Hi, we need two small submarines a year for our lakeside and pool days, where we show school groups how an underwater vehicle works. I want a free-running model submarine driven by wound rubber, with no tether and no radio, that keeps a set depth by itself. One winding should give about nine minutes at about 0.7 m/s. It runs in fresh water, 0.5 to 2 m down, but anything that has to stay dry must survive 5 m. We want to set the depth at the water's edge without opening the boat. When the rubber is spent or the electrics die it must come up on its own, because nobody is going in after it. And it should look like a submarine from the bank.

The crew winds with a drill that carries a 10 mm hexagon socket. Whoever winds must be able to let go and carry the boat to the water still wound. Children stand close by, so the propeller's tips mustn't be reachable from the side. We already have two-cell lithium balance chargers with a thermistor input, and I'd like 2 hours of running on a charge. Rubber breaks, so the crew has to be able to change it on the bank with ordinary hand tools.

The boat travels in a case that is 1,200 x 250 x 350 mm inside, and one person carries it, so keep it under 2.5 kg drained. We build our own gear and can send work out where that's better. Aim for 700 euros of materials, bought parts and outside work per boat.

---

### What one winding must deliver

A 92 mm propeller of 140 mm pitch at 400 rpm would advance 0.14 × 400 / 60 = 0.93 m/s without slip, so 0.7 m/s leaves a quarter for slip. Nine minutes then take 3,600 turns. I assume that a 50 g skein of rubber strip gives 900 turns, 0.2 N m fully wound, 0.045 N m on average and 67 N of pull. These figures need a bench test.

Three skeins, stepped up 1:4, give 3 × 0.045 / 4 = 0.034 N m. I expect 0.028 N m after friction, which is 1.2 W at 400 rpm.

### The choices that shape the boat

| Choice | Alternative at the brief's limits | Why it loses |
|---|---|---|
| Three skeins, geared 1:4 | One skein, direct | 900 turns / 400 rpm = 2.3 minutes |
| Three skeins, geared 1:4 | One skein of 150 g, geared | Turns fall with the root of its section, to about 520. It needs 1:7, and one tooth mesh carries about 30 N instead of 10 N |
| Flooded hull, small dry pod | Dry hull | 2.5 kg over 1.2 m floats a 52 mm tube; the three rubber tubes, 24 mm off centre, need 73 mm |
| Rubber pushes the planes to dive, a servo limits them | Servo moves the planes directly | A dead servo can leave them at dive |

### A hull that floods and still floats level

The hull is 100 mm across: three identical 200 mm sections, a bow, a nose and a tail. The sections' skin is 1.6 mm ASA between the joints. Under water 100 cm³ of ASA weighs about 7 g, against 27 g for PETG, so the foam's lift goes into ballast that keeps the boat upright. Six foam blocks under the decks lift 0.93 N each. Three 85 g steel bars lie in channels under the keel, with 1 mm trim plates of 0.05 N each that are added afloat. I aim for 0.27 N of spare lift.

The tail span of 204 mm fits the case's width. A sail and a mast give the submarine's outline. A ring fences the propeller's tips with more than 2 mm of clearance.

The skeins squeeze the hull with 200 N. Below the decks about 340 mm² of skin carries this at 0.6 MPa, and at about 1.4 MPa along the deck edge, where bending adds to it.

### Three wheels round one pinion

Acetal wheels of 48 teeth, module 0.8, stand 120 degrees apart round a 12-tooth brass pinion, so their side loads cancel. Each mesh carries 0.2 / 0.0192 = 10.4 N. The rear hooks are the input shafts, and an F4-9M thrust bearing takes each one's 67 N.

The price aim decides the shafting: both shafts and all six hooks are 4 mm bright-drawn 316, so one bush, one thrust bearing and one lock nut serve throughout. Only the stern bush is longer.

### Letting go of a wound boat

With the spinner off, the winder turns a 10 mm hexagon on the propeller's hub. A sprung pin clicks over an eight-tooth ratchet wheel and holds when the winder lets go. The propeller may first run on by one tooth: 0.15 N m × 0.785 rad = 0.12 J. A slim nylon sleeve between the wheel and its hub twists and keeps the catch to about 0.9 N m, with the rubber still pushing.

The pin then pushes sideways with about 67 N. The shaft sees 355 MPa at the wheel, against 400 MPa proof; a 3 mm shaft would see 842 MPa and bend. The hub's cross pin sits 62 mm further aft, where the bending is less than half, so the drilled section sees about 330 MPa in bending. The catch's twist and the hole's notch come on top; they must be worked out before release, and may ask for a softer sleeve.

### Planes that dive only while the servo allows

The lowest skein's front hook turns a 28 mm rocker, which pushes the planes to dive through a wire link. At full wind that puts 200 / (28 × cos 11°) = 7.3 N on the pushrod. A spring pushes the rod to climb with 10 to 14 N (0.36 N/mm, squeezed by 29 to 40 mm). The servo draws the rod in on an 8 mm horn: 14.3 × 8 = 114 N mm, against 360 N mm stalled.

Without current the spring has at least 3 N left to turn the servo back. With the rubber spent, a rubber band lifts the planes whatever the servo does. Holding the boat down against 0.27 N at 0.7 m/s asks a lift coefficient of 0.24 from the 46 × 50 mm planes, which 20 degrees should give.

### The dry pod

A clear 60 × 54 mm acrylic tube between two O-ring plugs holds the battery, board and servo. Its wall would buckle at about 10 bar (2E / (1 − ν²) × (3 / 57)³), against 0.5 bar at 5 m; the 2 mm wall at its bored ends, reckoned the same way, at 2.8 bar. The pushrod leaves through an O-ring gland.

A magnet key in the nose works a reed contact. Dipping the key sets the depth in half metres, and a lamp blinks the count back. Four leads, each with a different plug, stay inside the pod. The sensor, charging socket and relief valve are bought M10 fittings.

### Making two a year

| Pieces | Material | Process | What it asks of the shape |
|---|---|---|---|
| Hull, decks, sail, fins, tabs, planes | ASA | Filament printing | Seams on 45-degree cones, so hull and decks print upright |
| Rocker, crank, lever, hook bar, tray | PETG | Filament printing | Pivot and pin holes drilled to size |
| Propeller, spinner, lock wheel | PA12 | Powder printing | No supports; the lock wheel's bore is drilled |
| Shafts, pushrod, lock pin | 316 | Turning | Drawn skin kept as the running surface, except on the lock pin |
| Hooks, link | 316 | Wire bending | One plane, or two legs |
| Wheels, pinion | Acetal, brass | Turning, hobbing | Run-out beside the teeth |
| Bushes, pod plugs | Acetal | Turning | Round outsides; the aft plug's ports are drilled after |
| Gear plates, bulkhead | Phenolic laminate | Milling | Flat, with all holes and seats cut from one face |
| Pod tube | Acrylic | Turning | Ends bored for the O-rings |
| Foam, ballast bars | Foam, 316 | Sawing | Constant section |

### Assembly and work on the bank

The hull sections are bonded and the rubber's tubes go in. The bulkhead and planes are built into the bow, which is then bonded on. The gearbox is screwed to the aft frame, and the tail slides on with its pinion while the wheels are still free. The rubber, the nose with its pod, and the decks follow.

Both ends of every skein lie in the open, under the aft deck and the sail deck. Four screws free both decks, and a wire draws the new skein through its tube.

### Verdict on the brief

| Target | Verdict |
|---|---|
| Nine minutes | To be tested: 3,600 turns / 400 rpm |
| 0.7 m/s | To be tested; drag is unmeasured |
| Set and keep a depth of 0.5 to 2 m | Setting needs no opening. Depth keeping is to be tested; the controller's program is still to be written |
| Survive 5 m | Tube met; seals to be tested |
| Comes up by itself | To be tested: the 3 N must overcome seal and servo friction, or the spring must be stiffer. Open after a leak: 28 cm³ of water in the pod uses up the 0.27 N, so it needs a leak sensor or more spare lift |
| 10 mm winder socket | Met, if the crew confirms a socket at least 15 mm deep inside: the nut and the shaft's end stand behind the hexagon |
| Stays wound | To be tested at full wind |
| Tips fenced from the side | Met; the ring is open ahead and astern |
| Existing chargers | Met with an adapter lead, if the buyer confirms that they take a 10 kΩ thermistor and can charge at 0.3 A: plus, cell tap, thermistor and minus are brought out |
| 2 h a charge | Not shown: 0.45 Ah / 0.22 A = 2.0 h, with no reserve. It needs a larger battery or a lower holding current, then a test |
| Rubber changed on the bank | Met, with a hex key and a wire |
| Case | Met: 1,057 × 204 × 286 mm |
| Under 2.5 kg | Met by estimate: 2.2 kg, printed solid and trimmed |
| Looks | Met: sail, mast and decks |
| 700 euros | Not costed; parts must be priced and outside work quoted before release. Printing without moulds, repeated hull sections and one shaft size serve it |

These weak spots stay open until they are changed or the buyer has agreed to them:
- At full wind the propeller's 0.15 N m works against about 0.31 N m of righting moment, so the boat may heel almost 30 degrees until the trim tabs have flow. More ballast and foam would lessen it.
- A servo with jammed gears holds its setting until the rubber runs down. Jammed at dive, it can take the boat below 5 m in a deep lake; a release between servo and pushrod would prevent that.
- Charging needs the nose off and the relief valve's plug out.

design.py (build123d, millimetres) builds the pieces and their assembly, and ends with product, the parts list, where each made piece names the folder of its shop programs. Its other words: bodies: what moves as one, the first standing still; joins: how the copies of a body hold; joints: a tree, each at 0 in the pose drawn; after: joints that move first; holds_by: the pair that keeps a setting, or hand, or load; stops: copies that meet at the end of a range; loops: pins that close a linkage; couples: gears, screws, belts and cables; followers: pushed along until they touch; springs: their two ends; cables: drawn only; order: each copy with the way it comes from, and how far; show: about six seconds of the product at work; along: threaded on before the wire is fixed; in_place: wound, tied or threaded where it sits; yearly: how many are made in a year; spec: the ratings, loads, sizes and flows of such a product; drives: what moves each axis; balances: it walks, flies, swims or balances; tolerances: datums, sizes and fits that matter, by piece. Part 1 of 3:

FILE: design.py
"""Free-running model submarine: three rubber motors, a 1:4 gearbox, and fore planes that the rubber's torque sets to dive as far as a servo in the dry pod allows.

Boat coordinates: y forward from the propeller's plane, x to starboard, z up from the shaft. Angles round the hull count from the crown to starboard.
"""
from functools import cache
from math import acos, asin, atan, atan2, ceil, cos, degrees, floor, hypot, pi, radians, sin, tan

from build123d import *


# Hull
HULL_R, WALL, SKIN, SECTION_L = 50, 2, 1.6, 200  # the wall at the joints, and between them
BORE_R, SKIN_R = HULL_R - WALL, HULL_R - SKIN
SEAMS = [SECTION_L * k for k in (1, 2, 3, 4)]
BOW_Y, BOW_L, NOSE_L = SEAMS[-1], 100, 121  # bow and nose
NOSE_Y = BOW_Y + BOW_L
SPIGOT_R, SPIGOT_L, FRAME_R, ARCH_L, WEB = 47.9, 12, 46, 6, 2  # bonded spigot with a ring frame
CLOCK_W, CLOCK_R, CLOCK_PLAY = 6, 46.2, 0.2  # a key in each socket sets the next section's roll within 0.12 degrees
BEAD_R, RIB_R, RIB_W, RIB_Y, TAIL_RIB_Y = 51, 50.7, 5, 103, 135
DECK_Z, RAIL_Z = 28, (24, 31)
SKIN_SCREW_Y, SPOT_R = -6, 49.8  # a ring of screws lies just aft of each seam
DECK_SCREWS, CAP_SCREWS = (-40, 40), (-150, -70, 70, 150)
FLOOD_ANGLE, FLOOD_SLOT = 155, (22, 6)
# Ballast and trim plates lie in a channel under the keel and are screwed on from outside, so the finished boat is trimmed afloat
# A plate takes 0.05 N of lift, and a station holds none to four. As drawn the boat lies level and 0.27 N light, and rights itself with 0.31 N m.
KEEL_Z, KEEL_W, KEEL_BOSS, KEEL_YS, BOW_KEEL_YS = -42.5, 25.5, (8, 5), (17, 176), (45, 77)
# Two rows of slots in the channel's roof, at both its ends and between plates and strip, let its air up into the hull at any pitch and heel
KEEL_VENT_W, KEEL_VENT_X, KEEL_END_VENT_L, KEEL_VENT_L, KEEL_VENT_YS = 8, 8.25, 12, 25, (60, 91)
BALLAST, BALLAST_Y, BALLAST_PITCH = (25, 72, 6), 139, 50
TRIM_PLATE, TRIM_CORNER, TRIM_Y, BOW_TRIM_Y = (25, 30, 1), 2, 33, 61
TRIM_STACKS = list(zip([y + TRIM_Y for y in SEAMS[:3]] + [BOW_Y + BOW_TRIM_Y], (1, 2, 3, 3)))  # y, plates
TAIL_Y, TAIL_FULL_Y, STERN_BOSS_Y = 14, 186, 30
TAIL_OUTSIDE = [(11, TAIL_Y), (17.5, 30), (24.5, 50), (33, 80), (42, 120), (48.3, 160), (HULL_R, TAIL_FULL_Y)]  # radius, y
TAIL_INSIDE = [(22.8, 50), (31.3, 80), (40.4, 120), (46.7, 160), (BORE_R, TAIL_FULL_Y)]
TAIL_DECK_Y, TAIL_HATCH = 68, [(0, 108), (42, 152), (42, 210), (-42, 210), (-42, 152)]
NOSE_FLAT_Y, NOSE_START_Y = 115, 8

# Deck, sail and mast; y from the deck's own seam
CASING = [(14, 20, 45), (32, 32, 50.5), (62, 38, 53.5), (100, 38.5, 54), (148, 38.5, 54), (172, 33, 51.5), (186, 20, 45)]  # y, half width at the foot, top
CASING_FOOT_Z, CASING_SLOPE, CASING_R = 26, 70, 12
VENT_Y, VENT_Z, VENT_D, VENT_CAP = 90, 49.5, 6, (13, 7)
SAIL_Y, SAIL_Z, SAIL_H, SAIL_WALL = 68, 56, 64, 1.2
SAIL_FOOT, SAIL_TOP = (0, 100, 26), (16, 96, 21)  # trailing edge, leading edge, thickness
SAIL_SCREW_YS, SAIL_SCREW_Z = (40, 80), 50
SAIL_VENT_YS = (26, 60, 90)  # the screws' pads part the air way under the casing in three, and each has its hole into the sail
MAST_Y, MAST_D, MAST_H, MAST_FOOT = 72, 3, 70, 9
MAST_SOCKET, AIR_HOLE_D, TAIL_VENT_Y = 30, 3, 180
BOW_DECK_TIP, BOW_DECK_SCREW_Y = 84, 72
FOAM_Z, FOAM_L, FOAM_Y, FOAM_PITCH = 46.3, 85, 9, 85.5
FOAM_HOLE_YS, FOAM_HOLE_D = [SAIL_Y + y - FOAM_Y - FOAM_PITCH for y in SAIL_SCREW_YS], 7  # the way to the sail's screws
FOAM_SECTION = [(-33, 25), (33, 25), (33, 34), (23, 41.6), (12, FOAM_Z), (-12, FOAM_Z), (-23, 41.6), (-33, 34)]

# Tail
FIN_T, FIN_EDGE, FIN_FULL_Y, FIN_NOSE = 5.5, 1.2, 44, 24
LEVEL_SPAN, UPRIGHT_SPAN = 102, 94
FIN_TE, FIN_KINK_R, FIN_TE_SWEEP = 15, 54, 0.35
FIN_LE, FIN_LE_SWEEP = 156, 0.72  # the leading edge where it would meet the axis, and its slope
TONGUE_Y, TONGUE_R, FIN_PIN_R, FIN_PIN = (44, 80), 14, 17.5, (2, 20)
TAB_R, TAB_HINGE_Y, TAB_NOSE, TAB_ANGLE, TAB_PIN, TAB_RING_GAP = (58, 85), 46, 2.5, 10, (2, 50), 1.2
SKID_Z, SKID_R, SKID_Y = 91, 5, (8, 100)
AXIS_Z = SKID_Z + SKID_R
RING_Y, RING_AFT_R, RING_FORE_R, RING_WALL = (-13, 13, 23), 50, 52, 2
PROP_D, PROP_PITCH, BLADES, PROP_POSE = 92, 140, 6, 19
BLADE = [(7, 19, 4.6), (14, 22, 4), (25, 24, 3), (36, 23.5, 2.2), (48, 21.5, 1.6)]  # radius, chord, thickness
HUB_R, HUB_Y, SPINNER_L = 11, (-12, 12.5), 24
WINDING_HEX = (10, 5)  # with the spinner off, the socket of a counting winder turns this hexagon
PROP_NUT_Y, SPINNER_INSERT_Z, SPINNER_RECESS = HUB_Y[0] - WINDING_HEX[1], 10.5, (15.4, 1.2)
FIN_ANGLES = (90, 270, 0, 180)

# Propeller shaft and launch lock. Both shafts and all hooks are bright-drawn rod, 4 h9 with 400 MPa proof, and share one size of bush, bearing and nut.
SHAFT_D, SHAFT_Y, SHAFT_THREAD, SHAFT_PIN_D = 4, (-27, 204), 13, 1.5
SHAFT_POINT = (1.4, 3)  # diameter, length; the point finds the gearbox's bush before the pinion reaches the rear plate
BUSH, BUSH_FLANGE, BUSH_PRESS, BUSH_MOUTH = (4.2, 7, 4.5), 1, 0.08, 0.5  # bore, seat, length; pressed in, the bore closes to 4.13
STERN_BUSH_L = STERN_BOSS_Y - TAIL_Y  # alone, it holds the shaft's point within 1.5 of the axis
THRUST = (4, 9, 4)  # F4-9M
PROP_SEAT_Y = TAIL_Y - BUSH_FLANGE - THRUST[2]
DRIVE_PIN_Y, COLLAR, COLLAR_PLAY, END_PLAY = -7.25, (8, 5), 0.6, 0.3  # the pin's hole lies far aft, where a knock bends the shaft least
# The lock pin is a sprung pawl: it clicks over the wheel while the rubber is wound, and holds whenever the winder lets go.
# To launch, its knob is pulled (12 N at full wind) and given a quarter turn, which parks its cross pin beside the slot.
LOCK_Y, LOCK_WHEEL_R, LOCK_WHEEL_W, LOCK_HUB = 134, 15, 7, (10, 7)
# A slim sleeve joins the wheel to its hub: it twists as the pawl catches the propeller, and sets the hub's pin far aft, where the pawl hardly bends the shaft
LOCK_SLEEVE_D, LOCK_SLEEVE_L, LOCK_SLEEVE_FILLET = 7, 55, 1.2
LOCK_TEETH, LOCK_ROOT_R, LOCK_GAP, LOCK_LAND = 8, 11.8, 4.4, 4  # the land on a tooth's tip is in degrees
LOCK_D, LOCK_GUIDE_R, LOCK_TRAVEL, LOCK_LIFT, LOCK_TIP_R = 4, (17.5, 43), 4, 0.5, 16
LOCK_WINDOW_R, LOCK_WINDOW_W = (21.5, 27, 36), (8, 6)  # between the two guides, open astern: the room of the clip, then of the spring
LOCK_CLIP_Z = LOCK_WINDOW_R[1] - LOCK_LIFT - LOCK_TIP_R  # its outer face
LOCK_CROSS_Z = LOCK_GUIDE_R[1] + SHAFT_PIN_D / 2 - LOCK_TIP_R
LOCK_L, LOCK_HEAD, LOCK_DISH_R, LOCK_SLOT = 35.5, (12, 4), 7.5, (2, 13)
LOCK_SPRING = (0.4, 5.3, 10, 22)  # wire, outside, coils, free length: 1.6 N in the wheel, 2.4 N parked

# Gearbox and rubber motors
MODULE, WHEEL_TEETH, PINION_TEETH, SHIFT, BACKLASH = 0.8, 48, 12, 0.3, 0.1
MOTOR_R, STEP_UP = MODULE * (WHEEL_TEETH + PINION_TEETH) / 2, WHEEL_TEETH / PINION_TEETH
MOTOR_ANGLES, POST_ANGLES = (180, 60, 300), (0, 120, 240)
PLATE_T, SPACER_L, SPACER_D, SPACER_PILOT, SPACER_THREAD, SPACER_R, MOUNT_R = 5, 18, 8, (6, 2), 7, 30, 41
FRONT_PLATE_Y = SEAMS[0] - SPIGOT_L - PLATE_T
REAR_PLATE_Y = FRONT_PLATE_Y - SPACER_L - PLATE_T
PINION_HOLE, PLATE_MARGIN, TOOTH_CHAMFER = 14, 5.5, 0.8
GEAR_FACE_Y = FRONT_PLATE_Y - BUSH_FLANGE - END_PLAY
PINION_FACE_Y = GEAR_FACE_Y - 1  # room for the scatter of the tail's length
WHEEL_W, WHEEL_HUB_D, WHEEL_L = 6, 12, SPACER_L - 2 * (BUSH_FLANGE + END_PLAY)
PINION_W, PINION_HUB_D, PINION_L, GEAR_PIN_Z = 7, 7.8, 14, 10.5  # the cross pins lie this far behind the gears' front faces
HOOK_R, HOOK_CRANK, HOOK_EYE, HOOK_THREAD, SLEEVE_D = 7.5, 60, 270, 9, 5
INPUT_Y, INPUT_SHANK, ANCHOR_Y, ANCHOR_SHANK = 149, 41, 817, 26.5
HOOK_REACH = HOOK_R * (1 + 2 * sin(radians(HOOK_CRANK)))
RUBBER_Y = (INPUT_Y + INPUT_SHANK + HOOK_REACH, ANCHOR_Y - ANCHOR_SHANK - HOOK_REACH)
STRAND_D, STRAND_R, EYE_R, TWISTS = 7.4, 3.85, 6.3, 8
TUBE_D, TUBE_WALL, TUBE_Y, TUBE_L = 25, 0.5, 250, 490  # both hooks of a skein stand clear of its tube, under the aft deck and the sail deck
TUBE_SEAT, TUBE_LEAD_IN = 25.4, 0.8

# Fore planes
PLANE_Y, PLANE_ROOT, PLANE_SPAN, PLANE_CHORD, PLANE_T = 829, 51.8, 50, 46, 8
PLANE_ANGLE, PLANE_POSE = 20, 12  # positive is climb
PLANE_SHAFT_L, PLANE_PIN_Z, PLANE_PAD_X = 160, 12, 50.6
BULKHEAD_D, BULKHEAD_T, BULKHEAD_MOUNT_R, SHOULDER_T = 74, 6, 33, 4
BULKHEAD_ANGLES = (30, 130, 330)  # a straight driver reaches these screws through the open bow
BULKHEAD_Y = BOW_Y - SPIGOT_L + SHOULDER_T
BULKHEAD_FACE_Y = BULKHEAD_Y + BULKHEAD_T
FLOW_HOLES, FLOW_HOLE_D = [(-14, -4), (0, -4), (14, -4)], 10  # x, z
ROCKER_L, ROCKER_HUB, ROCKER_W, ARM_T = 28, (12, 8), 7, 4
STOP_R, STOP_PIN, STOP_SOCKET = 12, (3, 16), 10  # a pin in each plane's root meets the ends of a window in the hull
ROCKER_Y = BULKHEAD_FACE_Y + THRUST[2] + ROCKER_HUB[1]  # its front face
ANCHOR_PIN_Y = ROCKER_Y - ROCKER_HUB[1] / 2
CRANK_L, CRANK_X, CRANK_HUB, CRANK_PIN_Z = 16, -35, (14, 11), 7.5
LEVER_L, LEVER_W, LEVER_NECK, LEVER_HEAD = 16, 8, 5, 9
LINK_D, LINK_BEND_R, LINK_HOLE, LINK_LEG, KEEPER = 1.5, 2.25, 1.8, 11, (2, 2)  # the keeper's size over the wire, length
LIFT = CRANK_L * sin(radians(PLANE_POSE))
ROCKER_POSE = degrees(asin(LIFT / ROCKER_L))
ROCKER_ANGLE = degrees(asin(CRANK_L * sin(radians(PLANE_ANGLE)) / ROCKER_L))
STOP_Z = STOP_R * sin(radians(PLANE_ANGLE)) + STOP_PIN[0] / 2
LINK_AT = (-ROCKER_L * cos(radians(ROCKER_POSE)), PLANE_Y - CRANK_L * cos(radians(PLANE_POSE)), -MOTOR_R - LIFT)
CHEEK_X, CHEEK_T = -15.5, 7
CHEEK_SIDE = [(0, 6), (34, 6), (59, -21), (77, -21), (77, -10), (63, -10), (37, 18), (0, 18)]  # y from the bulkhead, z
PEG_YS, PEG_Z, PEG_D, PEG_L, PEG_STUD, ELASTIC_X, ELASTIC = (PLANE_Y + 33, PLANE_Y + 41), -16, 4, 14, 7, -27, (1, 1)
PEG_HEAD = (6.4, 1.5, 0.8)  # on the crank: diameter, cone, rim
CRANK_PEG = (ELASTIC_X, PLANE_Y + LIFT, -CRANK_L * cos(radians(PLANE_POSE)))

# Control pod
POD_D, POD_BORE, POD_L, POD_LEAD_IN, POD_PLAY = 60, 54, 90, (0.7, 1.5), (0.4, 1)  # lead-in and play: across, along
POD_LAND, POD_RUN_OUT = (56, 11), 2  # cast tube strays by 1 mm, so both ends are bored to H9: the O-rings are squeezed 18 to 20 per cent
POD_Y = NOSE_Y - SPIGOT_L
PLUG_D, PLUG_L, PLUG_FLANGE, PLUG_FLANGE_D, POD_MOUNT_R = 55.8, 10, 4, 79, 35
AFT_PLUG_EDGE, FRONT_PLUG_EDGE, TRAY_THREAD = 0.5, 2, 8
GROOVE_D, GROOVE_Z, POD_CORD = 52, (3, 6.4), 2.5
PORTS, PORT_D = [(-15, 9), (11, 1.5), (0, -16)], 10  # x, z of sensor, charging socket and relief valve, M10 x 1.5
TRAY_Y, TRAY_D, TRAY_L, TRAY_FOOT, TRAY_SCREWS = POD_Y + PLUG_L, 52.5, 65, 3, [(-19, -13), (19, -13), (-11.5, 19.5)]
BOARD, BOARD_Y, BOARD_Z, BOARD_CORNER, BOARD_HOLE_D = (42, 52, 1.6), 39, -4.2, 2, 2.4
BOARD_HOLES = [(x, y) for x in (-18, 18) for y in (-22, 22)]
# Each lead has a plug of another JST family and pitch. The pack's is the largest and enters no other socket; the charging socket, live with the pack, is the smallest and takes no other plug.
# The sensor's plug and the charging lead's pass the 8.5 core of their ports.
SOCKETS = {  # x, y, the angle of the row of pins from ahead, their pitch, the height with the plug in
    "battery": (10, 16, 90, 2.5, 9.8),  # XH, four ways: plug 12.3 x 5.7
    "servo": (8, -15, 90, 2, 8),  # PH, three ways: plug 7.8 x 4.5
    "sensor": (-11.9, -17.5, 0, 1.25, 7.3),  # GH, four ways: plug 6.25 x 4.15, 7.5 across corners
    "charge": (10.3, 22.5, 90, 1, 6.3),  # SH, four ways: plug 5 x 2.8, 5.7 across corners
}
REED_AT, LAMP_AT, SIGHT_D = (0, 19.5), (-6, 22.5), 6  # the lamp shows through the clear tube and a hole in the nose
BATTERY, BATTERY_Z, BATTERY_PAD = (27, 57, 13), -14.2, (12, 10, 10)
GAS_WAY_W, GAS_WAY_Z = 8, -0.5  # a slot through the tray's foot, behind the pack and out past its sleeve above and below: 2 x 24 mm2 to the relief valve, however the pack lies or swells
# The key's magnet gives the reed 18 mT when it is screwed home, 6.6 mT when it is dipped as far as its thread, and 1 mT when it is drawn back 20 mm from there.
KEY_D, KEY_THREAD, KEY_STEM, MAGNET, KEY_POCKET, KEY_THIMBLE = 10, 9, (8, 47), (6, 20), (10, 15), (16, 4)
KEY_INSERT = (3, 8)  # how deep it is sunk, length

# Servo and pushrod. The pushrod's button only bears on the lever, so the nose comes off with nothing to undo and the elastic can always set the planes to climb.
# The spring pushes to climb with 10.5 to 14.5 N, the fully wound rubber to dive with 7.3 N: the planes dive only while the servo draws the rod in, and go back when it has no current.
ROD_X, ROD_D, ROD_THREAD, ROD_CLIP_Z, ROD_EYE_Z, ROD_L = 12, 4, 12, 66, 72, 74.5  # along the rod from its tip; the clip is its stop at full climb
BUTTON, BUTTON_FLOOR, ROD_NUT_H, SEAT_WASHER, GLAND_WASHER = (10, 10), 2.5, 1.5, (3.2, 7, 0.5), (4.3, 9, 0.8)
GLAND, GLAND_CORD, ROD_BORE = (6.5, 2), 1.5, 4.1  # the O-ring is squeezed 17 per cent
ROD_SPRING = (0.7, 6.5, 30, 72)  # wire, outside, coils, free length
SERVO_AT, SERVO_CASE, SERVO_OFFSET, SERVO_SCREWS, SERVO_FLANGE = (-1.5, TRAY_Y + 33.5, 9.5), (23, 12.2, 25), 5.75, 28, (32.5, 2.5)
SERVO_CHEEK_T, SERVO_CHEEK_Z = 7, 0.8
SERVO_GROMMET, SERVO_GROMMET_Z = (1.5, 4, 2.5), -15.5  # where the lead leaves the case's aft end: proud, wide, high; its middle under the flange
# The servo goes in lifted, so that lead and grommet pass through a notch over the aft screw, and is then set down on the window's sill. The lead comes back through the notch.
SERVO_NOTCH_L, SERVO_NOTCH_Z, SERVO_LIFT = 5, 3, 5.5  # the notch's floor lies this far over the screw
HORN_L, HORN_Z = 8, 14
SERVO_LINK_D, SERVO_LINK_L, SERVO_LINK_LEG, SERVO_LINK_BEND_R, SERVO_LINK_HOLE = 2, 22, 10, 3, 2.1
SERVO_LINK_X = ROD_X + ROD_D / 2 + SERVO_LINK_BEND_R + 0.5


def rod_tip_y(planes):
    return TRAY_Y - ROD_CLIP_Z + LEVER_L * (sin(radians(PLANE_ANGLE)) - sin(radians(planes)))


def horn_angle(planes):
    """How far the horn leans aft from upright at this angle of the planes."""
    aft, up = SERVO_AT[1] - rod_tip_y(planes) - ROD_EYE_Z, LEVER_L - SERVO_AT[2]
    return degrees(atan2(aft, up) - acos((HORN_L ** 2 + aft ** 2 + up ** 2 - SERVO_LINK_L ** 2) / (2 * HORN_L * hypot(aft, up))))


ROD_Y, HORN_POSE = rod_tip_y(PLANE_POSE), horn_angle(PLANE_POSE)
HORN_EYE = (SERVO_AT[1] - HORN_L * sin(radians(HORN_POSE)), SERVO_AT[2] + HORN_L * cos(radians(HORN_POSE)))  # y, z
BUTTON_Y = PLANE_Y - LEVER_L * sin(radians(PLANE_POSE)) + LEVER_HEAD / 2
ROD_SPRING_Y = (BUTTON_Y + BUTTON[1] + ROD_NUT_H + SEAT_WASHER[2], POD_Y - PLUG_FLANGE - GLAND_WASHER[2])
ROD_SPRING_L, LOCK_SPRING_L = ROD_SPRING_Y[1] - ROD_SPRING_Y[0], LOCK_WINDOW_R[2] - LOCK_TIP_R - LOCK_CLIP_Z

# Screw holes
M3_CLEAR, M3_SINK, M3_INSERT, INSERT_L, PILOT_D = 3.4, 6.8, 4, 4, 1.7
M3_RELIEF, M10_RELIEF = (2.2, 1.2), (7.8, 3)  # diameter, width
BOND, PRINTED_BOND = 0.1, 0.3  # play round a bonded pin in a drilled hole, and in one that is left as it prints, 0.1 to 0.2 small

UP, DOWN = (Align.CENTER, Align.CENTER, Align.MIN), (Align.CENTER, Align.CENTER, Align.MAX)
FORWARD = (0, 1, 0)
AHEAD, ASTERN, TO_STARBOARD, TO_PORT, FLIP = Rot(-90, 0, 0), Rot(90, 0, 0), Rot(0, 90, 0), Rot(0, -90, 0), Rot(180, 0, 0)
FAR = 300


def station(y):
    """The plane across the hull at y; its axes are x and z, and it faces astern."""
    return Plane.XZ.offset(-y)


def radial(angle, y, r):
    """A place on the hull whose z points outward."""
    return Rot(0, angle, 0) * Pos(0, y, r)


def polar(angle, r):
    """x and z of a point round the shaft."""
    return r * sin(radians(angle)), r * cos(radians(angle))


def axial(angle, r, y):
    x, z = polar(angle, r)
    return Pos(x, y, z)


def on_plate(angle, r):
    """The same point on a plate that faces ahead."""
    x, z = polar(angle, r)
    return x, -z


def outline(points, plane=Plane.XY):
    with BuildSketch(plane) as sketch:
        with BuildLine():
            Polyline(points, close=True)
        make_face()
    return sketch.sketch


def block(x, y, z, mode=Mode.ADD):
    """A box between the given limits, in the part that is being built."""
    with Locations((x[0], y[0], z[0])):
        Box(x[1] - x[0], y[1] - y[0], z[1] - z[0], align=Align.MIN, mode=mode)


def bore(places, d, depth):
    """Flat-bottomed holes down from each place, in the part that is being built."""
    with Locations(*places):
        Cylinder(d / 2, depth, align=DOWN, mode=Mode.SUBTRACT)


def foil(tail, full, shoulder, nose, thick, edge, z):
    """A streamlined section at height z: blunt at y = tail, of full thickness from full to shoulder, round at nose."""
    half = thick / 2
    with BuildSketch(Plane.XY.offset(z)) as sketch:
        with BuildLine():
            Line((-edge / 2, tail), (edge / 2, tail))
            for side in (1, -1):
                Bezier((side * edge / 2, tail), (side * half, (tail + full) / 2), (side * half, full))
                Line((side * half, full), (side * half, shoulder))
                Bezier((side * half, shoulder), (side * half, nose), (0, nose), weights=[1, 0.7, 1])
        make_face()
    return sketch.sketch


# ---------------------------------------------------------------- hull

def scarf(r):
    """Sections meet on a cone of 45 degrees, which prints without support: its y at radius r."""
    return r - SPIGOT_R


SPIGOT_END = [(FRAME_R, -SPIGOT_L), (SPIGOT_R - 0.6, -SPIGOT_L), (SPIGOT_R, 0.6 - SPIGOT_L), (SPIGOT_R, 0)]
AFT_BEAD = [(BEAD_R, scarf(BEAD_R)), (BEAD_R, 5), (HULL_R, 7)]
FRAME_END = [(BORE_R, ARCH_L + 2.5), (FRAME_R, ARCH_L)]


def fore_bead(length):
    lip = HULL_R + 0.1
    return [(HULL_R, length - 2), (BEAD_R, length), (BEAD_R, length + scarf(lip)), (lip, length + scarf(lip)), (BORE_R, length + scarf(BORE_R))]


def thin_skin(length):
    """The inside of the skin, aft from the socket."""
    return [(BORE_R, length - SPIGOT_L - 1), (SKIN_R, length - SPIGOT_L - 2), (SKIN_R, ARCH_L + 3)]


def rib(y):
    return [(HULL_R, y - RIB_W / 2), (RIB_R, y - RIB_W / 5), (RIB_R, y + RIB_W / 5), (HULL_R, y + RIB_W / 2)]


def skin_holes(angles, y):
    """Spot-faced holes for button screws through the skin."""
    bore([radial(a, y, BEAD_R + 1) for a in angles], 6.4, BEAD_R + 1 - SPOT_R)
    bore([radial(a, y, BEAD_R) for a in angles], M3_CLEAR, 5)


def spigot_bosses(angles):
    """Bosses inside the spigot with holes for heat-set inserts."""
    with Locations(*[radial(a, -SPIGOT_L, 41) for a in angles]):
        Box(9, SPIGOT_L - 1, 5.5, align=(Align.CENTER, Align.MIN, Align.MIN))
    bore([radial(a, SKIN_SCREW_Y, BORE_R + 1) for a in angles], M3_INSERT, 6.8)


@cache
def deck_room():
    """What a deck takes from a hull section: the skin above the deck line, forward of the spigot."""
    with BuildPart() as room:
        block((-60, 60), (0, FAR), (DECK_Z, 60))
        with Locations(AHEAD):
            Cylinder(SPIGOT_R, FAR, align=UP, mode=Mode.SUBTRACT)
    return room.part


def rails(length, top):
    """The skin is thicker along the deck line, and stands up inside the deck as a lip."""
    with BuildSketch(station(ARCH_L)) as sketch:
        Circle(BORE_R + 1)
        Circle(FRAME_R, mode=Mode.SUBTRACT)
        with Locations((0, RAIL_Z[0])):
            Rectangle(FAR, top - RAIL_Z[0], align=(Align.CENTER, Align.MIN), mode=Mode.INTERSECT)
    extrude(sketch.sketch, amount=length - SPIGOT_L - ARCH_L - 0.5, dir=FORWARD)


def flood_slots(ys):
    with BuildSketch(*[Plane(radial(side * FLOOD_ANGLE, y, 44)) for side in (1, -1) for y in ys]) as slots:
        SlotOverall(*FLOOD_SLOT, rotation=90)
    extrude(slots.sketch, amount=10, mode=Mode.SUBTRACT)


def keel(floor, screw_ys, vent_ys=()):
    """A channel for ballast and trim plates, open below, sloped at both ends and vented into the hull, with bosses for their inserts."""
    def trough(ys, top, bottom):
        return outline([(ys[0] - top + bottom, bottom), (ys[0], top), (ys[1], top), (ys[1] + top - bottom, bottom)], Plane.YZ)

    wide, high = KEEL_BOSS
    with BuildPart(mode=Mode.PRIVATE) as walls:
        extrude(trough((floor[0] - 0.7, floor[1] + 0.7), KEEL_Z + SKIN, -HULL_R), amount=KEEL_W / 2 + SKIN, both=True)
        for y in screw_ys:
            extrude(trough((y - wide / 2, y + wide / 2), KEEL_Z + high, KEEL_Z + 1), amount=wide / 2, both=True)
        with Locations(AHEAD):
            Cylinder(HULL_R - SKIN / 2, FAR, align=UP, mode=Mode.INTERSECT)
    add(walls.part)
    extrude(trough(floor, KEEL_Z, -BEAD_R), amount=KEEL_W / 2, both=True, mode=Mode.SUBTRACT)
    bore([Pos(0, y, KEEL_Z) * FLIP for y in screw_ys], M3_INSERT, high)
    with BuildSketch(Plane.XY.offset(KEEL_Z + SKIN)) as vents:
        for y, long in [(y, KEEL_END_VENT_L) for y in floor] + [(y, KEEL_VENT_L) for y in vent_ys]:
            with Locations((-KEEL_VENT_X, y), (KEEL_VENT_X, y)):
                SlotOverall(long, KEEL_VENT_W, rotation=90)
    extrude(vents.sketch, amount=-(KEEL_Z + SKIN + HULL_R), mode=Mode.SUBTRACT)


def clock_key(length):
    """The key at the bottom of a socket, with a tapered end."""
    half, aft, fore = CLOCK_W / 2, length - SPIGOT_L - 1, length - 2
    with BuildPart(mode=Mode.PRIVATE) as key:
        extrude(outline([(aft, -BORE_R - 0.5), (aft + 2.5, -CLOCK_R), (fore, -CLOCK_R), (fore, -BORE_R - 0.5)], Plane.YZ), amount=half, both=True)
        extrude(outline([(-half, aft), (half, aft), (half, fore - 2), (half - 1, fore), (1 - half, fore), (-half, fore - 2)]), amount=HULL_R, dir=(0, 0, -1), mode=Mode.INTERSECT)
    add(key.part)


def clock_slot():
    half = (CLOCK_W + CLOCK_PLAY) / 2
    block((-half, half), (-SPIGOT_L, -1), (-HULL_R, 0.6 - CLOCK_R), Mode.SUBTRACT)


BALLAST_SCREW_YS = [BALLAST_Y + side * BALLAST_PITCH / 2 for side in (-1, 1)]


def make_hull_section():
    with BuildPart() as hull:
        revolve(outline(SPIGOT_END + AFT_BEAD + rib(RIB_Y) + fore_bead(SECTION_L) + thin_skin(SECTION_L) + FRAME_END[1:]), Axis.Y)
        rails(SECTION_L, RAIL_Z[1])
        add(deck_room(), mode=Mode.SUBTRACT)
        block((-60, 60), (ARCH_L, FAR), (RAIL_Z[1], 60), Mode.SUBTRACT)
        # the frame's web carries the guide tubes and, in the aft section, the gearbox
        with Locations(Pos(0, -SPIGOT_L, 0) * AHEAD):
            Cylinder(FRAME_R + 0.5, WEB, align=UP)
        with Locations(*[axial(a, MOTOR_R, -SPIGOT_L) * AHEAD for a in MOTOR_ANGLES]):
            Cylinder(TUBE_SEAT / 2 + SKIN, 8, align=UP)
        with Locations(*[axial(a, MOUNT_R, -SPIGOT_L) * AHEAD for a in POST_ANGLES]):
            Cylinder(5.5, 7, align=UP)
        spigot_bosses(DECK_SCREWS + CAP_SCREWS)
        bore([axial(a, MOTOR_R, -SPIGOT_L) * ASTERN for a in MOTOR_ANGLES], TUBE_SEAT, 8)
        with Locations(*[axial(a, MOTOR_R, -SPIGOT_L) * AHEAD for a in MOTOR_ANGLES]):
            Cone(TUBE_SEAT / 2 + TUBE_LEAD_IN, TUBE_SEAT / 2, 1.5 * TUBE_LEAD_IN, align=UP, mode=Mode.SUBTRACT)
        bore([axial(a, MOUNT_R, -SPIGOT_L) * ASTERN for a in POST_ANGLES], M3_INSERT, 7)
        bore([axial(a, SPACER_R, -SPIGOT_L) * ASTERN for a in POST_ANGLES], 7, WEB)
        bore([Pos(0, -SPIGOT_L, 0) * ASTERN], 12, WEB)
        bore([axial(a + side * 22, 33, -SPIGOT_L) * ASTERN for a in POST_ANGLES for side in (1, -1)], 7, WEB)
        bore([axial(180, 42, -SPIGOT_L) * ASTERN], 4, WEB)
        keel(KEEL_YS, [TRIM_Y] + BALLAST_SCREW_YS, KEEL_VENT_YS)
        clock_key(SECTION_L)
        clock_slot()
        flood_slots((30, 70, 140, 170))
    return hull.part


def bow_deck_plan(gap):
    with BuildSketch(Plane.XY.offset(DECK_Z)) as sketch:
        with BuildLine():
            Polyline((-45, 14), (-45, -1), (45, -1), (45, 14))
            for side in (1, -1):
                RadiusArc((side * 45, 14), (0, BOW_DECK_TIP + 3), -side * 140)
        make_face()
        fillet(sketch.vertices().sort_by(Axis.Y)[-1], 8)
        if gap:
            offset(amount=gap)
    return sketch.sketch


def make_bow_section():
    shaft_y = PLANE_Y - BOW_Y
    with BuildPart() as recess:
        extrude(bow_deck_plan(0.2), amount=30)
        add(deck_room(), mode=Mode.INTERSECT)
    with BuildPart() as bow:
        revolve(outline(SPIGOT_END + AFT_BEAD + fore_bead(BOW_L) + FRAME_END), Axis.Y)
        rails(BOW_L, 60)
        add(recess.part, mode=Mode.SUBTRACT)
        extrude(outline([(-33, ARCH_L), (33, ARCH_L), (33, 24), (0, 60), (-33, 24)], Plane.XY.offset(DECK_Z)), amount=30, mode=Mode.SUBTRACT)
        extrude(outline([(BOW_DECK_SCREW_Y - 9, 46), (BOW_DECK_SCREW_Y - 4, 41.5), (BOW_DECK_SCREW_Y + 5, 41.5), (BOW_DECK_SCREW_Y + 5, 46)], Plane.YZ), amount=4.5, both=True)
        bore([radial(0, BOW_DECK_SCREW_Y, BORE_R + 1)], M3_INSERT, 6)
        # the shoulder that takes the rubber's pull from the bulkhead
        with Locations(Pos(0, -SPIGOT_L, 0) * AHEAD):
            Cylinder(FRAME_R + 0.5, SHOULDER_T, align=UP)
            Cylinder(28.5, SHOULDER_T, align=UP, mode=Mode.SUBTRACT)
        spigot_bosses(DECK_SCREWS)
        bore([axial(a, MOTOR_R, -SPIGOT_L) * ASTERN for a in MOTOR_ANGLES], 22, SHOULDER_T)
        bore([axial(a, BULKHEAD_MOUNT_R, -SPIGOT_L) * ASTERN for a in BULKHEAD_ANGLES], M3_INSERT, SHOULDER_T)
        bore([axial(a, 42, -SPIGOT_L) * ASTERN for a in (0, 180)], 4, SHOULDER_T)
        # bosses for the plane shaft's bushes
        for side in (1, -1):
            extrude(outline([(side * 48.5, shaft_y - 12), (side * 44, shaft_y - 6), (side * 44, shaft_y + 6), (side * 48.5, shaft_y + 6)]), amount=6, both=True)
            with Locations(radial(side * 90, shaft_y, PLANE_PAD_X)):
                Cone(7, 5, 2, align=DOWN)
            bore([radial(side * 90, shaft_y, PLANE_PAD_X)], BUSH[1], 8)
            window = [(shaft_y - STOP_R + y, k * z) for k in (1, -1) for y, z in [(-2, STOP_Z), (1.8, STOP_Z), (3, STOP_Z - 1.2)][::k]]
            extrude(outline(window, Plane.YZ.offset(side * 44)), amount=8, dir=(side, 0, 0), mode=Mode.SUBTRACT)
        skin_holes(CAP_SCREWS, BOW_L + SKIN_SCREW_Y)
        keel(BOW_KEEL_YS, [BOW_TRIM_Y])
        clock_key(BOW_L)
        clock_slot()
        flood_slots((30, 70))
    return bow.part


def nose_radius(y, wall=0):
    return (HULL_R - wall) * (1 - ((y - NOSE_START_Y) / (NOSE_L - NOSE_START_Y - wall)) ** 2) ** 0.5


def make_nose_cap():
    insert_r, cradle_r = (KEY_D + 1) / 2, POD_D / 2 + POD_PLAY[0]
    boss_r, boss_y, roof_y = insert_r + 3, NOSE_FLAT_Y - sum(KEY_INSERT), NOSE_FLAT_Y - 3
    ramp = POD_L + PLUG_FLANGE - SPIGOT_L + POD_PLAY[1] + POD_D / 2 - FRONT_PLUG_EDGE  # radius plus y along the ribs' slope
    with BuildPart() as nose:
        with BuildSketch():
            with BuildLine():
                Polyline([(SKIN_R, ARCH_L + 3), (FRAME_R, ARCH_L)] + SPIGOT_END + AFT_BEAD + [(HULL_R, NOSE_START_Y)])
                Spline([(nose_radius(y), y) for y in (NOSE_START_Y, 35, 60, 82, 98, 109, NOSE_FLAT_Y)])
                Polyline((nose_radius(NOSE_FLAT_Y), NOSE_FLAT_Y), (insert_r, NOSE_FLAT_Y), (insert_r, boss_y), (boss_r, boss_y), (boss_r, roof_y - 5), (boss_r + 5, roof_y), (nose_radius(107, SKIN), 107))
                Spline([(nose_radius(y, SKIN), y) for y in (107, 97, 82, 60, 35)] + [(SKIN_R, ARCH_L + 3)])
            make_face()
        revolve(axis=Axis.Y)
        # four ribs centre the pod, keep its front plug in and carry the key's boss
        cradle = [(nose_radius(56, 1), 56), (cradle_r, 72), (cradle_r, ramp - cradle_r), (ramp - boss_y, boss_y), (ramp - boss_y, roof_y + 1)] + [(nose_radius(y, 1), y) for y in (roof_y, 107, 101, 94, 86, 77, 67)]
        for angle in (45, 135, 225, 315):
            extrude(outline(cradle, Plane(Rot(0, angle, 0))), amount=1.2, both=True)
        bore([Pos(0, NOSE_FLAT_Y, 0) * AHEAD], 2 * insert_r + 1, KEY_INSERT[0])
        bore([Pos(LAMP_AT[0], TRAY_Y + BOARD_Y + LAMP_AT[1] - NOSE_Y, HULL_R)], SIGHT_D, 12)
        with Locations(Pos(0, -SPIGOT_L, 0) * AHEAD):
            Cylinder(FRAME_R + 0.5, WEB, align=UP)
        with Locations(*[axial(a, POD_MOUNT_R, -SPIGOT_L) * AHEAD for a in POST_ANGLES]):
            Cylinder(4.5, 6, align=UP)
        spigot_bosses(CAP_SCREWS)
        bore([Pos(0, -SPIGOT_L, 0) * ASTERN], 2 * cradle_r, 6)
        bore([axial(a, POD_MOUNT_R, -SPIGOT_L) * ASTERN for a in POST_ANGLES], M3_INSERT, 6)
        bore([axial(a, 42.5, -SPIGOT_L) * ASTERN for a in (0, 180)], 3.5, WEB)
        clock_slot()
        bore([radial(a, 16, BEAD_R) for a in (0, 180)], 4, 6)
    return nose.part


@cache
def tail_body(proud=0):
    """The solid tail, to the first seam."""
    with BuildPart() as body:
        with BuildSketch():
            with BuildLine():
                Spline([(r + proud, y) for r, y in TAIL_OUTSIDE], tangents=[(0.43, 1), (0, 1)])
                Polyline([(HULL_R + proud, TAIL_FULL_Y)] + [(r + proud, y) for r, y in fore_bead(SEAMS[0])] + [(0, SEAMS[0] + scarf(BORE_R)), (0, TAIL_Y), (TAIL_OUTSIDE[0][0] + proud, TAIL_Y)])
            make_face()
        revolve(axis=Axis.Y)
    return body.part


@cache
def tail_room():
    with BuildPart() as room:
        with BuildSketch():
            with BuildLine():
                Spline(TAIL_INSIDE, tangents=[(0.32, 1), (0, 1)])
                Polyline((BORE_R, TAIL_FULL_Y), (BORE_R, FAR), (0, FAR), (0, STERN_BOSS_Y), (6.5, STERN_BOSS_Y), TAIL_INSIDE[0])
            make_face()
        revolve(axis=Axis.Y)
    return room.part


def make_tail_cone():
    guide_in, guide_out = LOCK_GUIDE_R
    with BuildPart() as room:
        add(tail_room())
        block((-60, 60), (0, FAR), (DECK_Z - WALL, 60), Mode.SUBTRACT)
        # sockets for the fins' tongues and the guide of the launch lock
        socket = [(20, 11), (TONGUE_Y[1] + 4, 11), (TONGUE_Y[1] + 44, 51), (20, 51)]
        for angle in FIN_ANGLES:
            extrude(outline(socket, Plane(Rot(0, angle, 0) * Plane.YZ.location)), amount=FIN_T / 2 + 1.7, both=True, mode=Mode.SUBTRACT)
        extrude(outline([(LOCK_Y - 8, -guide_in), (LOCK_Y + 6, -guide_in), (LOCK_Y + 33, -HULL_R), (LOCK_Y - 8, -HULL_R)], Plane.YZ), amount=5, both=True, mode=Mode.SUBTRACT)
        with Locations(radial(180, LOCK_Y, guide_out - WALL)):
            Cone(LOCK_DISH_R + 1, LOCK_DISH_R + 13, 12, align=UP, mode=Mode.SUBTRACT)
    with BuildPart() as hatch:
        extrude(outline(TAIL_HATCH), amount=DECK_Z + 1)
        add(tail_room(), mode=Mode.INTERSECT)
    with BuildPart() as cone:
        add(tail_body())
        block((-60, 60), (TAIL_DECK_Y, FAR), (DECK_Z, 60), Mode.SUBTRACT)
        add(room.part, mode=Mode.SUBTRACT)
        with BuildPart(mode=Mode.SUBTRACT):
            add(hatch.part)
            block((-60, 60), (0, FAR), (-1, DECK_Z - WALL - 0.5), Mode.SUBTRACT)
        with Locations(*[radial(a, sum(TONGUE_Y) / 2, TONGUE_R) for a in FIN_ANGLES]):
            Box(FIN_T + 0.2, TONGUE_Y[1] - TONGUE_Y[0] + 0.2, HULL_R, align=UP, mode=Mode.SUBTRACT)
        bore([axial(a, FIN_PIN_R, TONGUE_Y[1] + 20) * AHEAD for a in FIN_ANGLES], FIN_PIN[0] + PRINTED_BOND, 21)
        bore([Pos(0, TAIL_Y, 0) * ASTERN], BUSH[1], STERN_BUSH_L)
        with Locations(Pos(0, STERN_BOSS_Y, 0) * AHEAD):  # a slot and a square let the printer bridge the boss round its hole
            Box(13, BUSH[1] + 0.2, 0.4, align=DOWN, mode=Mode.SUBTRACT)
            Box(BUSH[1] + 0.2, BUSH[1] + 0.2, 0.8, align=DOWN, mode=Mode.SUBTRACT)
        with Locations(radial(180, LOCK_Y, guide_out)):  # the lock's cross pin rests on this dish, or drops into its slot
            Cone(LOCK_DISH_R, LOCK_DISH_R + 12, 12, align=UP, mode=Mode.SUBTRACT)
            Box(*LOCK_SLOT, LOCK_TRAVEL, align=DOWN, mode=Mode.SUBTRACT)
        bore([radial(180, LOCK_Y, guide_out)], LOCK_D + 0.1, guide_out - guide_in)
        for inner, outer, wide in zip(LOCK_WINDOW_R, LOCK_WINDOW_R[1:], LOCK_WINDOW_W):
            block((-5, 5), (LOCK_Y - 8, LOCK_Y + wide / 2), (-outer, -inner), Mode.SUBTRACT)
        skin_holes(CAP_SCREWS, SEAMS[0] + SKIN_SCREW_Y)
        bore([radial(side * FLOOD_ANGLE, y, BEAD_R) for side in (1, -1) for y in (150, 170)], FLOOD_SLOT[1], 8)
    return cone.part


# ---------------------------------------------------------------- deck, sail and mast

DECK_AFT = [(BORE_R, scarf(49)), (49, scarf(49))] + AFT_BEAD  # tucks under the deck behind it


def deck_inside(length):
    return thin_skin(length) + [(BORE_R, ARCH_L + 2)]


def above_deck_line(y=-1):
    block((-60, 60), (y, FAR), (DECK_Z, 80), Mode.INTERSECT)


def stringers(top):
    """Two lands for the foam, with an air way between them."""
    side = [(FOAM_Y - 1, top), (FOAM_Y - 1, BORE_R), (FOAM_Y + 2, FOAM_Z), (FOAM_Y + 2 * FOAM_L + 1, FOAM_Z), (FOAM_Y + 2 * FOAM_L + 1, top)]
    for x in (-8, 8):
        extrude(outline(side, Plane.YZ.offset(x)), amount=1.5, both=True)


def make_tail_deck():
    land_z, slot_y = DECK_Z + 0.7, FIN_LE - FIN_LE_SWEEP * 39
    crown = tail_body().intersect(Axis((0, TAIL_RIB_Y, 0), (0, 0, 1))).vertices().sort_by(Axis.Z)[-1].Z
    with BuildPart() as deck:
        add(tail_body())
        with BuildPart(mode=Mode.SUBTRACT):  # a land instead of a feather edge
            block((-60, 60), (0, TAIL_HATCH[0][1]), (DECK_Z - 1, land_z))
            extrude(section(tail_body(), Plane.XY.offset(land_z), mode=Mode.PRIVATE), amount=2, dir=(0, 0, -1), mode=Mode.SUBTRACT)
        revolve(outline([(crown - 1.2, TAIL_RIB_Y - 3.5), (crown + 0.6, TAIL_RIB_Y - 1), (crown + 0.8, TAIL_RIB_Y + 1), (crown - 0.6, TAIL_RIB_Y + 3.5)]), Axis.Y)
        with BuildPart(mode=Mode.SUBTRACT):  # hollow but for a wall round the fin's slot
            add(tail_room())
            wall = [(0, DECK_Z - 1), (slot_y + WALL, DECK_Z - 1), (slot_y + WALL + 24, DECK_Z + 23), (0, DECK_Z + 23)]
            extrude(outline(wall, Plane.YZ), amount=FIN_T / 2 + 0.3 + WALL, both=True, mode=Mode.SUBTRACT)
        revolve(outline([(r, SEAMS[0] + scarf(r) + play) for r, play in ((46, -0.1), (52, -0.1), (52, 2), (46, 8))]), Axis.Y, mode=Mode.SUBTRACT)  # play in the seam
        above_deck_line(TAIL_DECK_Y + 0.2)
        block((-FIN_T / 2 - 0.3, FIN_T / 2 + 0.3), (0, slot_y), (0, 60), Mode.SUBTRACT)
        bore([Pos(0, TAIL_VENT_Y, BEAD_R)], AIR_HOLE_D, 5)
        skin_holes(DECK_SCREWS, SEAMS[0] + SKIN_SCREW_Y)
    return deck.part


def make_deck():
    with BuildPart() as deck:
        revolve(outline(DECK_AFT + rib(RIB_Y) + fore_bead(SECTION_L) + deck_inside(SECTION_L)), Axis.Y)
        above_deck_line()
        stringers(BORE_R + 0.8)
        bore([Pos(0, VENT_Y, BEAD_R)], VENT_CAP[0] + 0.4, BEAD_R - VENT_Z)
        bore([Pos(0, VENT_Y, BEAD_R)], VENT_D, 5)
        skin_holes(DECK_SCREWS, SECTION_L + SKIN_SCREW_Y)
    return deck.part


@cache
def casing(wall=0):
    """The raised casing under the sail; with a wall, the room inside it."""
    with BuildPart() as body:
        for y, half, top in CASING:
            with BuildSketch(station(y)) as section:
                with Locations((0, CASING_FOOT_Z)):
                    Trapezoid(2 * (half - 1.1 * wall), top - wall - CASING_FOOT_Z, CASING_SLOPE, align=(Align.CENTER, Align.MIN))
                fillet(section.vertices().group_by(Axis.Y)[-1], CASING_R - wall)
        loft()
    return body.part


def sail_section(size, z, wall=0):
    tail, nose, thick = size
    return foil(tail + 3 * wall, nose - 42, nose - 28, nose - wall, thick - 2 * wall, 2, z)


def make_sail_deck():
    with BuildPart() as deck:
        revolve(outline(DECK_AFT + fore_bead(SECTION_L)), Axis.Y)
        add(casing())
        add(casing(SKIN), mode=Mode.SUBTRACT)
        revolve(outline([(0, FAR), (BORE_R, FAR)] + deck_inside(SECTION_L) + [(0, ARCH_L + 2)]), Axis.Y, mode=Mode.SUBTRACT)
        above_deck_line()
        stringers(BORE_R + 0.8)
        with BuildPart():  # the stringers reach up to the casing's roof
            for x in (-8, 8):
                block((x - 1.5, x + 1.5), (CASING[0][0], CASING[-1][0]), (BORE_R, 60))
            add(casing(SKIN / 2), mode=Mode.INTERSECT)
        with BuildPart():  # plinth
            extrude(Pos(0, SAIL_Y, 0) * sail_section(SAIL_FOOT, 50.5, -1.5), amount=SAIL_Z - 50.5)
            add(casing(SKIN / 2), mode=Mode.SUBTRACT)
        for y in SAIL_SCREW_YS:
            pad = [(SAIL_Y + y - 9, 53), (SAIL_Y + y - 5, SAIL_SCREW_Z), (SAIL_Y + y + 5, SAIL_SCREW_Z), (SAIL_Y + y + 5, 53)]
            extrude(outline(pad, Plane.YZ), amount=7, both=True)
        bore([Pos(0, SAIL_Y + y, SAIL_Z) for y in SAIL_SCREW_YS], M3_CLEAR, 7)
        bore([Pos(0, SAIL_Y + y, SAIL_Z) for y in SAIL_VENT_YS], VENT_D, 7)
        with Locations(Pos(0, SAIL_Y + SAIL_VENT_YS[1], 50.7) * TO_STARBOARD):  # lets the air out of the casing's shoulders
            Cylinder(AIR_HOLE_D / 2, 22, mode=Mode.SUBTRACT)
        skin_holes(DECK_SCREWS, SECTION_L + SKIN_SCREW_Y)
    return deck.part


def make_bow_deck():
    with BuildPart() as deck:
        revolve(outline(DECK_AFT + [(HULL_R, BOW_L), (BORE_R, BOW_L)]), Axis.Y)
        extrude(bow_deck_plan(0), amount=30, mode=Mode.INTERSECT)
        skin_holes([0], BOW_DECK_SCREW_Y)
        bore([Pos(0, 40, BEAD_R)], 4, 5)
    return deck.part


def make_sail():
    with BuildPart() as room:  # it floods
        loft([sail_section(SAIL_FOOT, 0, SAIL_WALL), sail_section(SAIL_TOP, SAIL_H, SAIL_WALL)])
        ridge = SAIL_H - WALL
        extrude(outline([(-20, 0), (20, 0), (20, ridge - 20), (0, ridge), (-20, ridge - 20)], station(0)), amount=FAR, dir=FORWARD, mode=Mode.INTERSECT)
        for y in SAIL_SCREW_YS:
            block((-20, 20), (y - 4, y + 4), (0, 6), Mode.SUBTRACT)
        block((-4, 4), (MAST_Y - 4.5, MAST_Y + 4.5), (0, SAIL_H), Mode.SUBTRACT)  # leaves a post for the mast
    with BuildPart() as sail:
        loft([sail_section(SAIL_FOOT, 0), sail_section(SAIL_TOP, SAIL_H)])
        add(room.part, mode=Mode.SUBTRACT)
        with Locations((0, MAST_Y, SAIL_H)):
            Cone(5, 2.5, MAST_FOOT, align=UP)
        bore([Pos(0, MAST_Y, SAIL_H + MAST_FOOT)], MAST_D + PRINTED_BOND, MAST_FOOT + MAST_SOCKET)
        bore([Pos(0, y, 0) * FLIP for y in SAIL_SCREW_YS], M3_INSERT, 6)
        bore([Pos(0, y, SAIL_H) for y in (40, 56, 86)], AIR_HOLE_D, 2 * WALL)  # air vents
    return sail.part


def make_mast():
    with BuildPart() as mast:
        Cylinder(MAST_D / 2, MAST_H + MAST_SOCKET, align=UP)
    return mast.part


def make_vent_cap():
    d, high = VENT_CAP
    spigot = VENT_Z - SKIN_R  # it ends flush with the deck's inside, so no air stays round it
    with BuildPart() as cap:
        Cylinder(d / 2, high, align=UP)
        chamfer(cap.edges().sort_by(Axis.Z)[-1], 1.5)
        Cylinder(VENT_D / 2 - 0.1, spigot, align=DOWN)
        bore([Pos(0, 0, high)], 3, high + spigot)
    return cap.part


def make_foam_block():
    with BuildPart() as foam:
        extrude(outline(FOAM_SECTION, station(0)), amount=FOAM_L, dir=FORWARD)
        bore([Pos(0, y, FOAM_Z) for y in FOAM_HOLE_YS], FOAM_HOLE_D, FOAM_Z)
    return foam.part


def make_ballast_strip():
    with BuildPart() as strip:
        Box(*BALLAST, align=DOWN)
        with GridLocations(1, BALLAST_PITCH, 1, 2):
            CounterSinkHole(M3_CLEAR / 2, M3_SINK / 2, counter_sink_angle=90)
    return strip.part


def make_trim_plate():
    with BuildPart() as plate:
        with BuildSketch():
            RectangleRounded(*TRIM_PLATE[:2], TRIM_CORNER)
            Circle(M3_CLEAR / 2, mode=Mode.SUBTRACT)
        extrude(amount=TRIM_PLATE[2])
    return plate.part


# ---------------------------------------------------------------- fins, ring and propeller

def fin_section(r, proud=0):
    tail, nose = FIN_TE + FIN_TE_SWEEP * max(r - FIN_KINK_R, 0), FIN_LE - FIN_LE_SWEEP * r
    return foil(tail - proud, FIN_FULL_Y, nose - FIN_NOSE, nose + proud, FIN_T + 2 * proud, FIN_EDGE + 2 * proud, r)

@cache
def fin_blank(span, proud=0):
    with BuildPart() as blank:
        loft([fin_section(r, proud) for r in (10, FIN_KINK_R, span)], ruled=True)
    return blank.part


def tail_fin(span):
    stop_gap = TAB_NOSE * (cos(radians(TAB_ANGLE)) - 1) + FIN_T / 2 * sin(radians(TAB_ANGLE))  # the tab's corners are its stops
    with BuildPart() as fin:
        add(fin_blank(span))
        add(tail_body(0.2), mode=Mode.SUBTRACT)
        block((-FIN_T / 2, FIN_T / 2), TONGUE_Y, (TONGUE_R, 45))
        block((-5, 5), (0, RING_Y[2]), (RING_FORE_R - RING_WALL - 0.1, RING_FORE_R + 0.1), Mode.SUBTRACT)
        block((-5, 5), (0, TAB_HINGE_Y + TAB_NOSE + stop_gap), (TAB_R[0] - TAB_RING_GAP, TAB_R[1]), Mode.SUBTRACT)
        bore([Pos(0, TAB_HINGE_Y, span)], TAB_PIN[0] + BOND, span - TAB_R[1])
        bore([Pos(0, TAB_HINGE_Y, TAB_R[1])], TAB_PIN[0] + PRINTED_BOND, TAB_R[1] + TAB_PIN[1] - span)
        bore([Pos(0, TONGUE_Y[1], FIN_PIN_R) * AHEAD], FIN_PIN[0] + BOND, FIN_PIN[1] / 2)
    return fin.part


def make_level_fin():
    return tail_fin(LEVEL_SPAN)


def make_upright_fin():
    return tail_fin(UPRIGHT_SPAN)


def make_trim_tab():
    with BuildPart() as tab:
        add(fin_blank(LEVEL_SPAN))
        block((-5, 5), (0, TAB_HINGE_Y + TAB_NOSE), TAB_R, Mode.INTERSECT)
        bore([Pos(0, TAB_HINGE_Y, TAB_R[1])], TAB_PIN[0] + 0.2, TAB_R[1])
    return tab.part


def make_skid():
    aft, fore = SKID_Y
    with BuildPart() as skid:
        with BuildSketch(Plane.XY.offset(SKID_Z)):
            with BuildLine():
                Polyline((0, fore), (0, aft), (1.2, aft))
                Bezier((1.2, aft), (1.6, aft + 14), (SKID_R, aft + 22), (SKID_R, aft + 36))
                Line((SKID_R, aft + 36), (SKID_R, fore - 14))
                Bezier((SKID_R, fore - 14), (SKID_R, fore), (0, fore))
            make_face()
        revolve(axis=Axis((0, 0, SKID_Z), FORWARD))
        add(fin_blank(UPRIGHT_SPAN, 0.1), mode=Mode.SUBTRACT)
        block((-SKID_R, SKID_R), SKID_Y, (0, SKID_Z - 3), Mode.SUBTRACT)  # lands along the slot instead of feather edges
    return skid.part


def make_guard_ring():
    aft, knuckle, fore = RING_Y
    outside = [(RING_AFT_R, aft), (RING_FORE_R, knuckle), (RING_FORE_R, fore)]
    with BuildPart() as ring:
        revolve(outline(outside + [(r - RING_WALL, y) for r, y in outside[::-1]]), Axis.Y)
    return ring.part


def make_propeller():
    aft, fore = HUB_Y
    with BuildPart() as blade:
        pitched = lambda r: Rot(0, 0, degrees(atan(PROP_PITCH / (2 * pi * r))) - 90)  # right-handed
        loft([pitched(r) * foil(-chord / 2, 0, chord / 6, chord / 2, thick, 0.9, r) for r, chord, thick in BLADE])
        with Locations(AHEAD):
            Cylinder(PROP_D / 2, 40, mode=Mode.INTERSECT)
    with BuildPart() as propeller:
        with Locations(Pos(0, aft, 0) * AHEAD):
            Cylinder(HUB_R, fore - aft, align=UP)
        with BuildSketch(station(aft)):
            RegularPolygon(WINDING_HEX[0] / 2, 6, major_radius=False)
        extrude(amount=WINDING_HEX[1])
        with Locations(*[Rot(0, PROP_POSE + k * 360 / BLADES, 0) for k in range(BLADES)]):
            add(blade.part)
        bore([Pos(0, fore, 0) * AHEAD], SHAFT_D + 0.2, fore - PROP_NUT_Y)
        bore([Pos(0, fore, 0) * AHEAD], THRUST[1] + 1.4, fore - PROP_SEAT_Y)
        block((-6.3, 6.3), (DRIVE_PIN_Y - SHAFT_PIN_D / 2, fore), (-0.85, 0.85), Mode.SUBTRACT)  # slot for the drive pin
    return propeller.part


def make_spinner():
    with BuildPart() as spinner:
        with BuildSketch(Plane.XZ):
            with BuildLine():
                Polyline((0, SPINNER_L), (0, 0), (HUB_R, 0))
                Bezier((HUB_R, 0), (HUB_R, SPINNER_L / 2), (HUB_R / 2, SPINNER_L), (0, SPINNER_L))
            make_face()
        revolve(axis=Axis.Z)
        # room for the O-ring that locks it, the hexagon, the nut, the insert and the shaft's end
        for d, depth in (SPINNER_RECESS, (12.4, WINDING_HEX[1] + 0.5), (9, SPINNER_INSERT_Z), (SHAFT_D + 1, SPINNER_INSERT_Z + INSERT_L + 2)):
            bore([FLIP], d, depth)
    return spinner.part


def make_fore_plane():
    nose = PLANE_CHORD / 4
    with BuildPart() as plane:
        extrude(foil(nose - PLANE_CHORD, -6, 1, nose, PLANE_T, FIN_EDGE, 0), amount=PLANE_SPAN)
        bore([FLIP], SHAFT_D + 0.1, PLANE_SHAFT_L / 2 - PLANE_ROOT + 1)
        cross_hole(PLANE_PIN_Z, SHAFT_PIN_D)
        bore([Pos(0, -STOP_R, 0) * FLIP], STOP_PIN[0] + BOND, STOP_SOCKET)
    return plane.part


# ---------------------------------------------------------------- drive

def cross_hole(z, d):
    with Locations(Pos(0, 0, z) * TO_STARBOARD):
        Cylinder(d / 2, 40, mode=Mode.SUBTRACT)


def groove(d, low, high):
    """A turned groove down to diameter d, in the part that is being built."""
    revolve(outline([(d / 2, low), (d / 2 + 3, low), (d / 2 + 3, high), (d / 2, high)], Plane.XZ), Axis.Z, mode=Mode.SUBTRACT)


def flanged_bush(length):
    """Plain bearing: the flange's back is at z = 0, the body runs to -z. What runs in it keeps the flange in."""
    inside, seat, flange = BUSH[0] / 2, (BUSH[1] + BUSH_PRESS) / 2, BUSH[1] / 2 + 1.5
    mouth = [(inside, BUSH_FLANGE - BUSH_MOUTH), (inside + BUSH_MOUTH, BUSH_FLANGE)]
    with BuildPart() as bush:
        revolve(outline(mouth + [(flange, BUSH_FLANGE), (flange, 0), (seat, 0), (seat, 0.5 - length), (seat - 0.3, -length), (inside, -length)], Plane.XZ), Axis.Z)
    return bush.part


def make_bush():
    return flanged_bush(BUSH[2])


def make_stern_bush():
    return flanged_bush(STERN_BUSH_L)


LOCK_HUB_PIN_Y = LOCK_Y - LOCK_WHEEL_W / 2 - LOCK_SLEEVE_L - LOCK_HUB[1] / 2
SHAFT_HOLES = [y - SHAFT_Y[0] for y in (DRIVE_PIN_Y, LOCK_HUB_PIN_Y, PINION_FACE_Y - GEAR_PIN_Z)]
SHAFT_L = SHAFT_Y[1] - SHAFT_Y[0]


def make_propeller_shaft():  # M4 at its aft end
    with BuildPart() as shaft:
        Cylinder(SHAFT_D / 2, SHAFT_L - SHAFT_POINT[1], align=UP)
        chamfer(shaft.edges().sort_by(Axis.Z)[0], 0.5)
        with Locations((0, 0, SHAFT_L)):
            Cone(SHAFT_D / 2, SHAFT_POINT[0] / 2, SHAFT_POINT[1], align=DOWN)
        for z in SHAFT_HOLES:
            cross_hole(z, SHAFT_PIN_D)
    return shaft.part


def teeth(count, shift):
    """Involute teeth of 20 degrees, one of them on +x."""
    pitch, pressure = MODULE * count / 2, radians(20)
    base, root, tip = pitch * cos(pressure), pitch + MODULE * (shift - 1.25), pitch + MODULE * (shift + 1)
    half = (MODULE * (pi / 2 + 2 * shift * tan(pressure)) - BACKLASH) / (2 * pitch) + tan(pressure) - pressure
    start = max(base, root)
    flank = [(r, half - tan(acos(base / r)) + acos(base / r)) for r in (start, (start + tip) / 2, tip)]
    point = lambda r, angle: (r * cos(angle), r * sin(angle))
    with BuildSketch() as sketch:
        with BuildLine():
            for k in range(count):
                middle, foot = 2 * pi * k / count, flank[0][1]
                for side in (-1, 1):
                    ThreePointArc([point(r, middle + side * a) for r, a in flank])
                    if start > root:
                        Line(point(root, middle + side * foot), point(start, middle + side * foot))
                RadiusArc(point(tip, middle - flank[-1][1]), point(tip, middle + flank[-1][1]), -tip)
                RadiusArc(point(root, middle + foot), point(root, middle + 2 * pi / count - foot), -root)
        make_face()
    return sketch.sketch


def gear(count, shift, width, hub, length):
    """The front face is at z = 0; teeth and hub run to -z. The teeth slide into mesh, so both their ends are chamfered."""
    tip = MODULE * (count / 2 + shift + 1)
    with BuildPart() as part:
        extrude(teeth(count, shift), amount=width, dir=(0, 0, -1))
        for z, way in ((0, -1), (-width, 1)):
            revolve(outline([(tip - TOOTH_CHAMFER, z), (tip + 1, z), (tip + 1, z + way * (TOOTH_CHAMFER + 1))], Plane.XZ), Axis.Z, mode=Mode.SUBTRACT)
        Cylinder(hub / 2, length, align=DOWN)
        bore([Pos()], SHAFT_D, length)
        cross_hole(-GEAR_PIN_Z, SHAFT_PIN_D)
    return part.part


def make_gear_wheel():
    return gear(WHEEL_TEETH, -SHIFT, WHEEL_W, WHEEL_HUB_D, WHEEL_L)


def make_pinion():
    return gear(PINION_TEETH, SHIFT, PINION_W, PINION_HUB_D, PINION_L)


def plate_outline(post_r):
    corners = [on_plate(a, MOTOR_R + 1 if a in MOTOR_ANGLES else post_r) for a in range(0, 360, 60)]
    with BuildSketch() as sketch:
        add(outline(corners))
        offset(amount=PLATE_MARGIN)
    return sketch.sketch
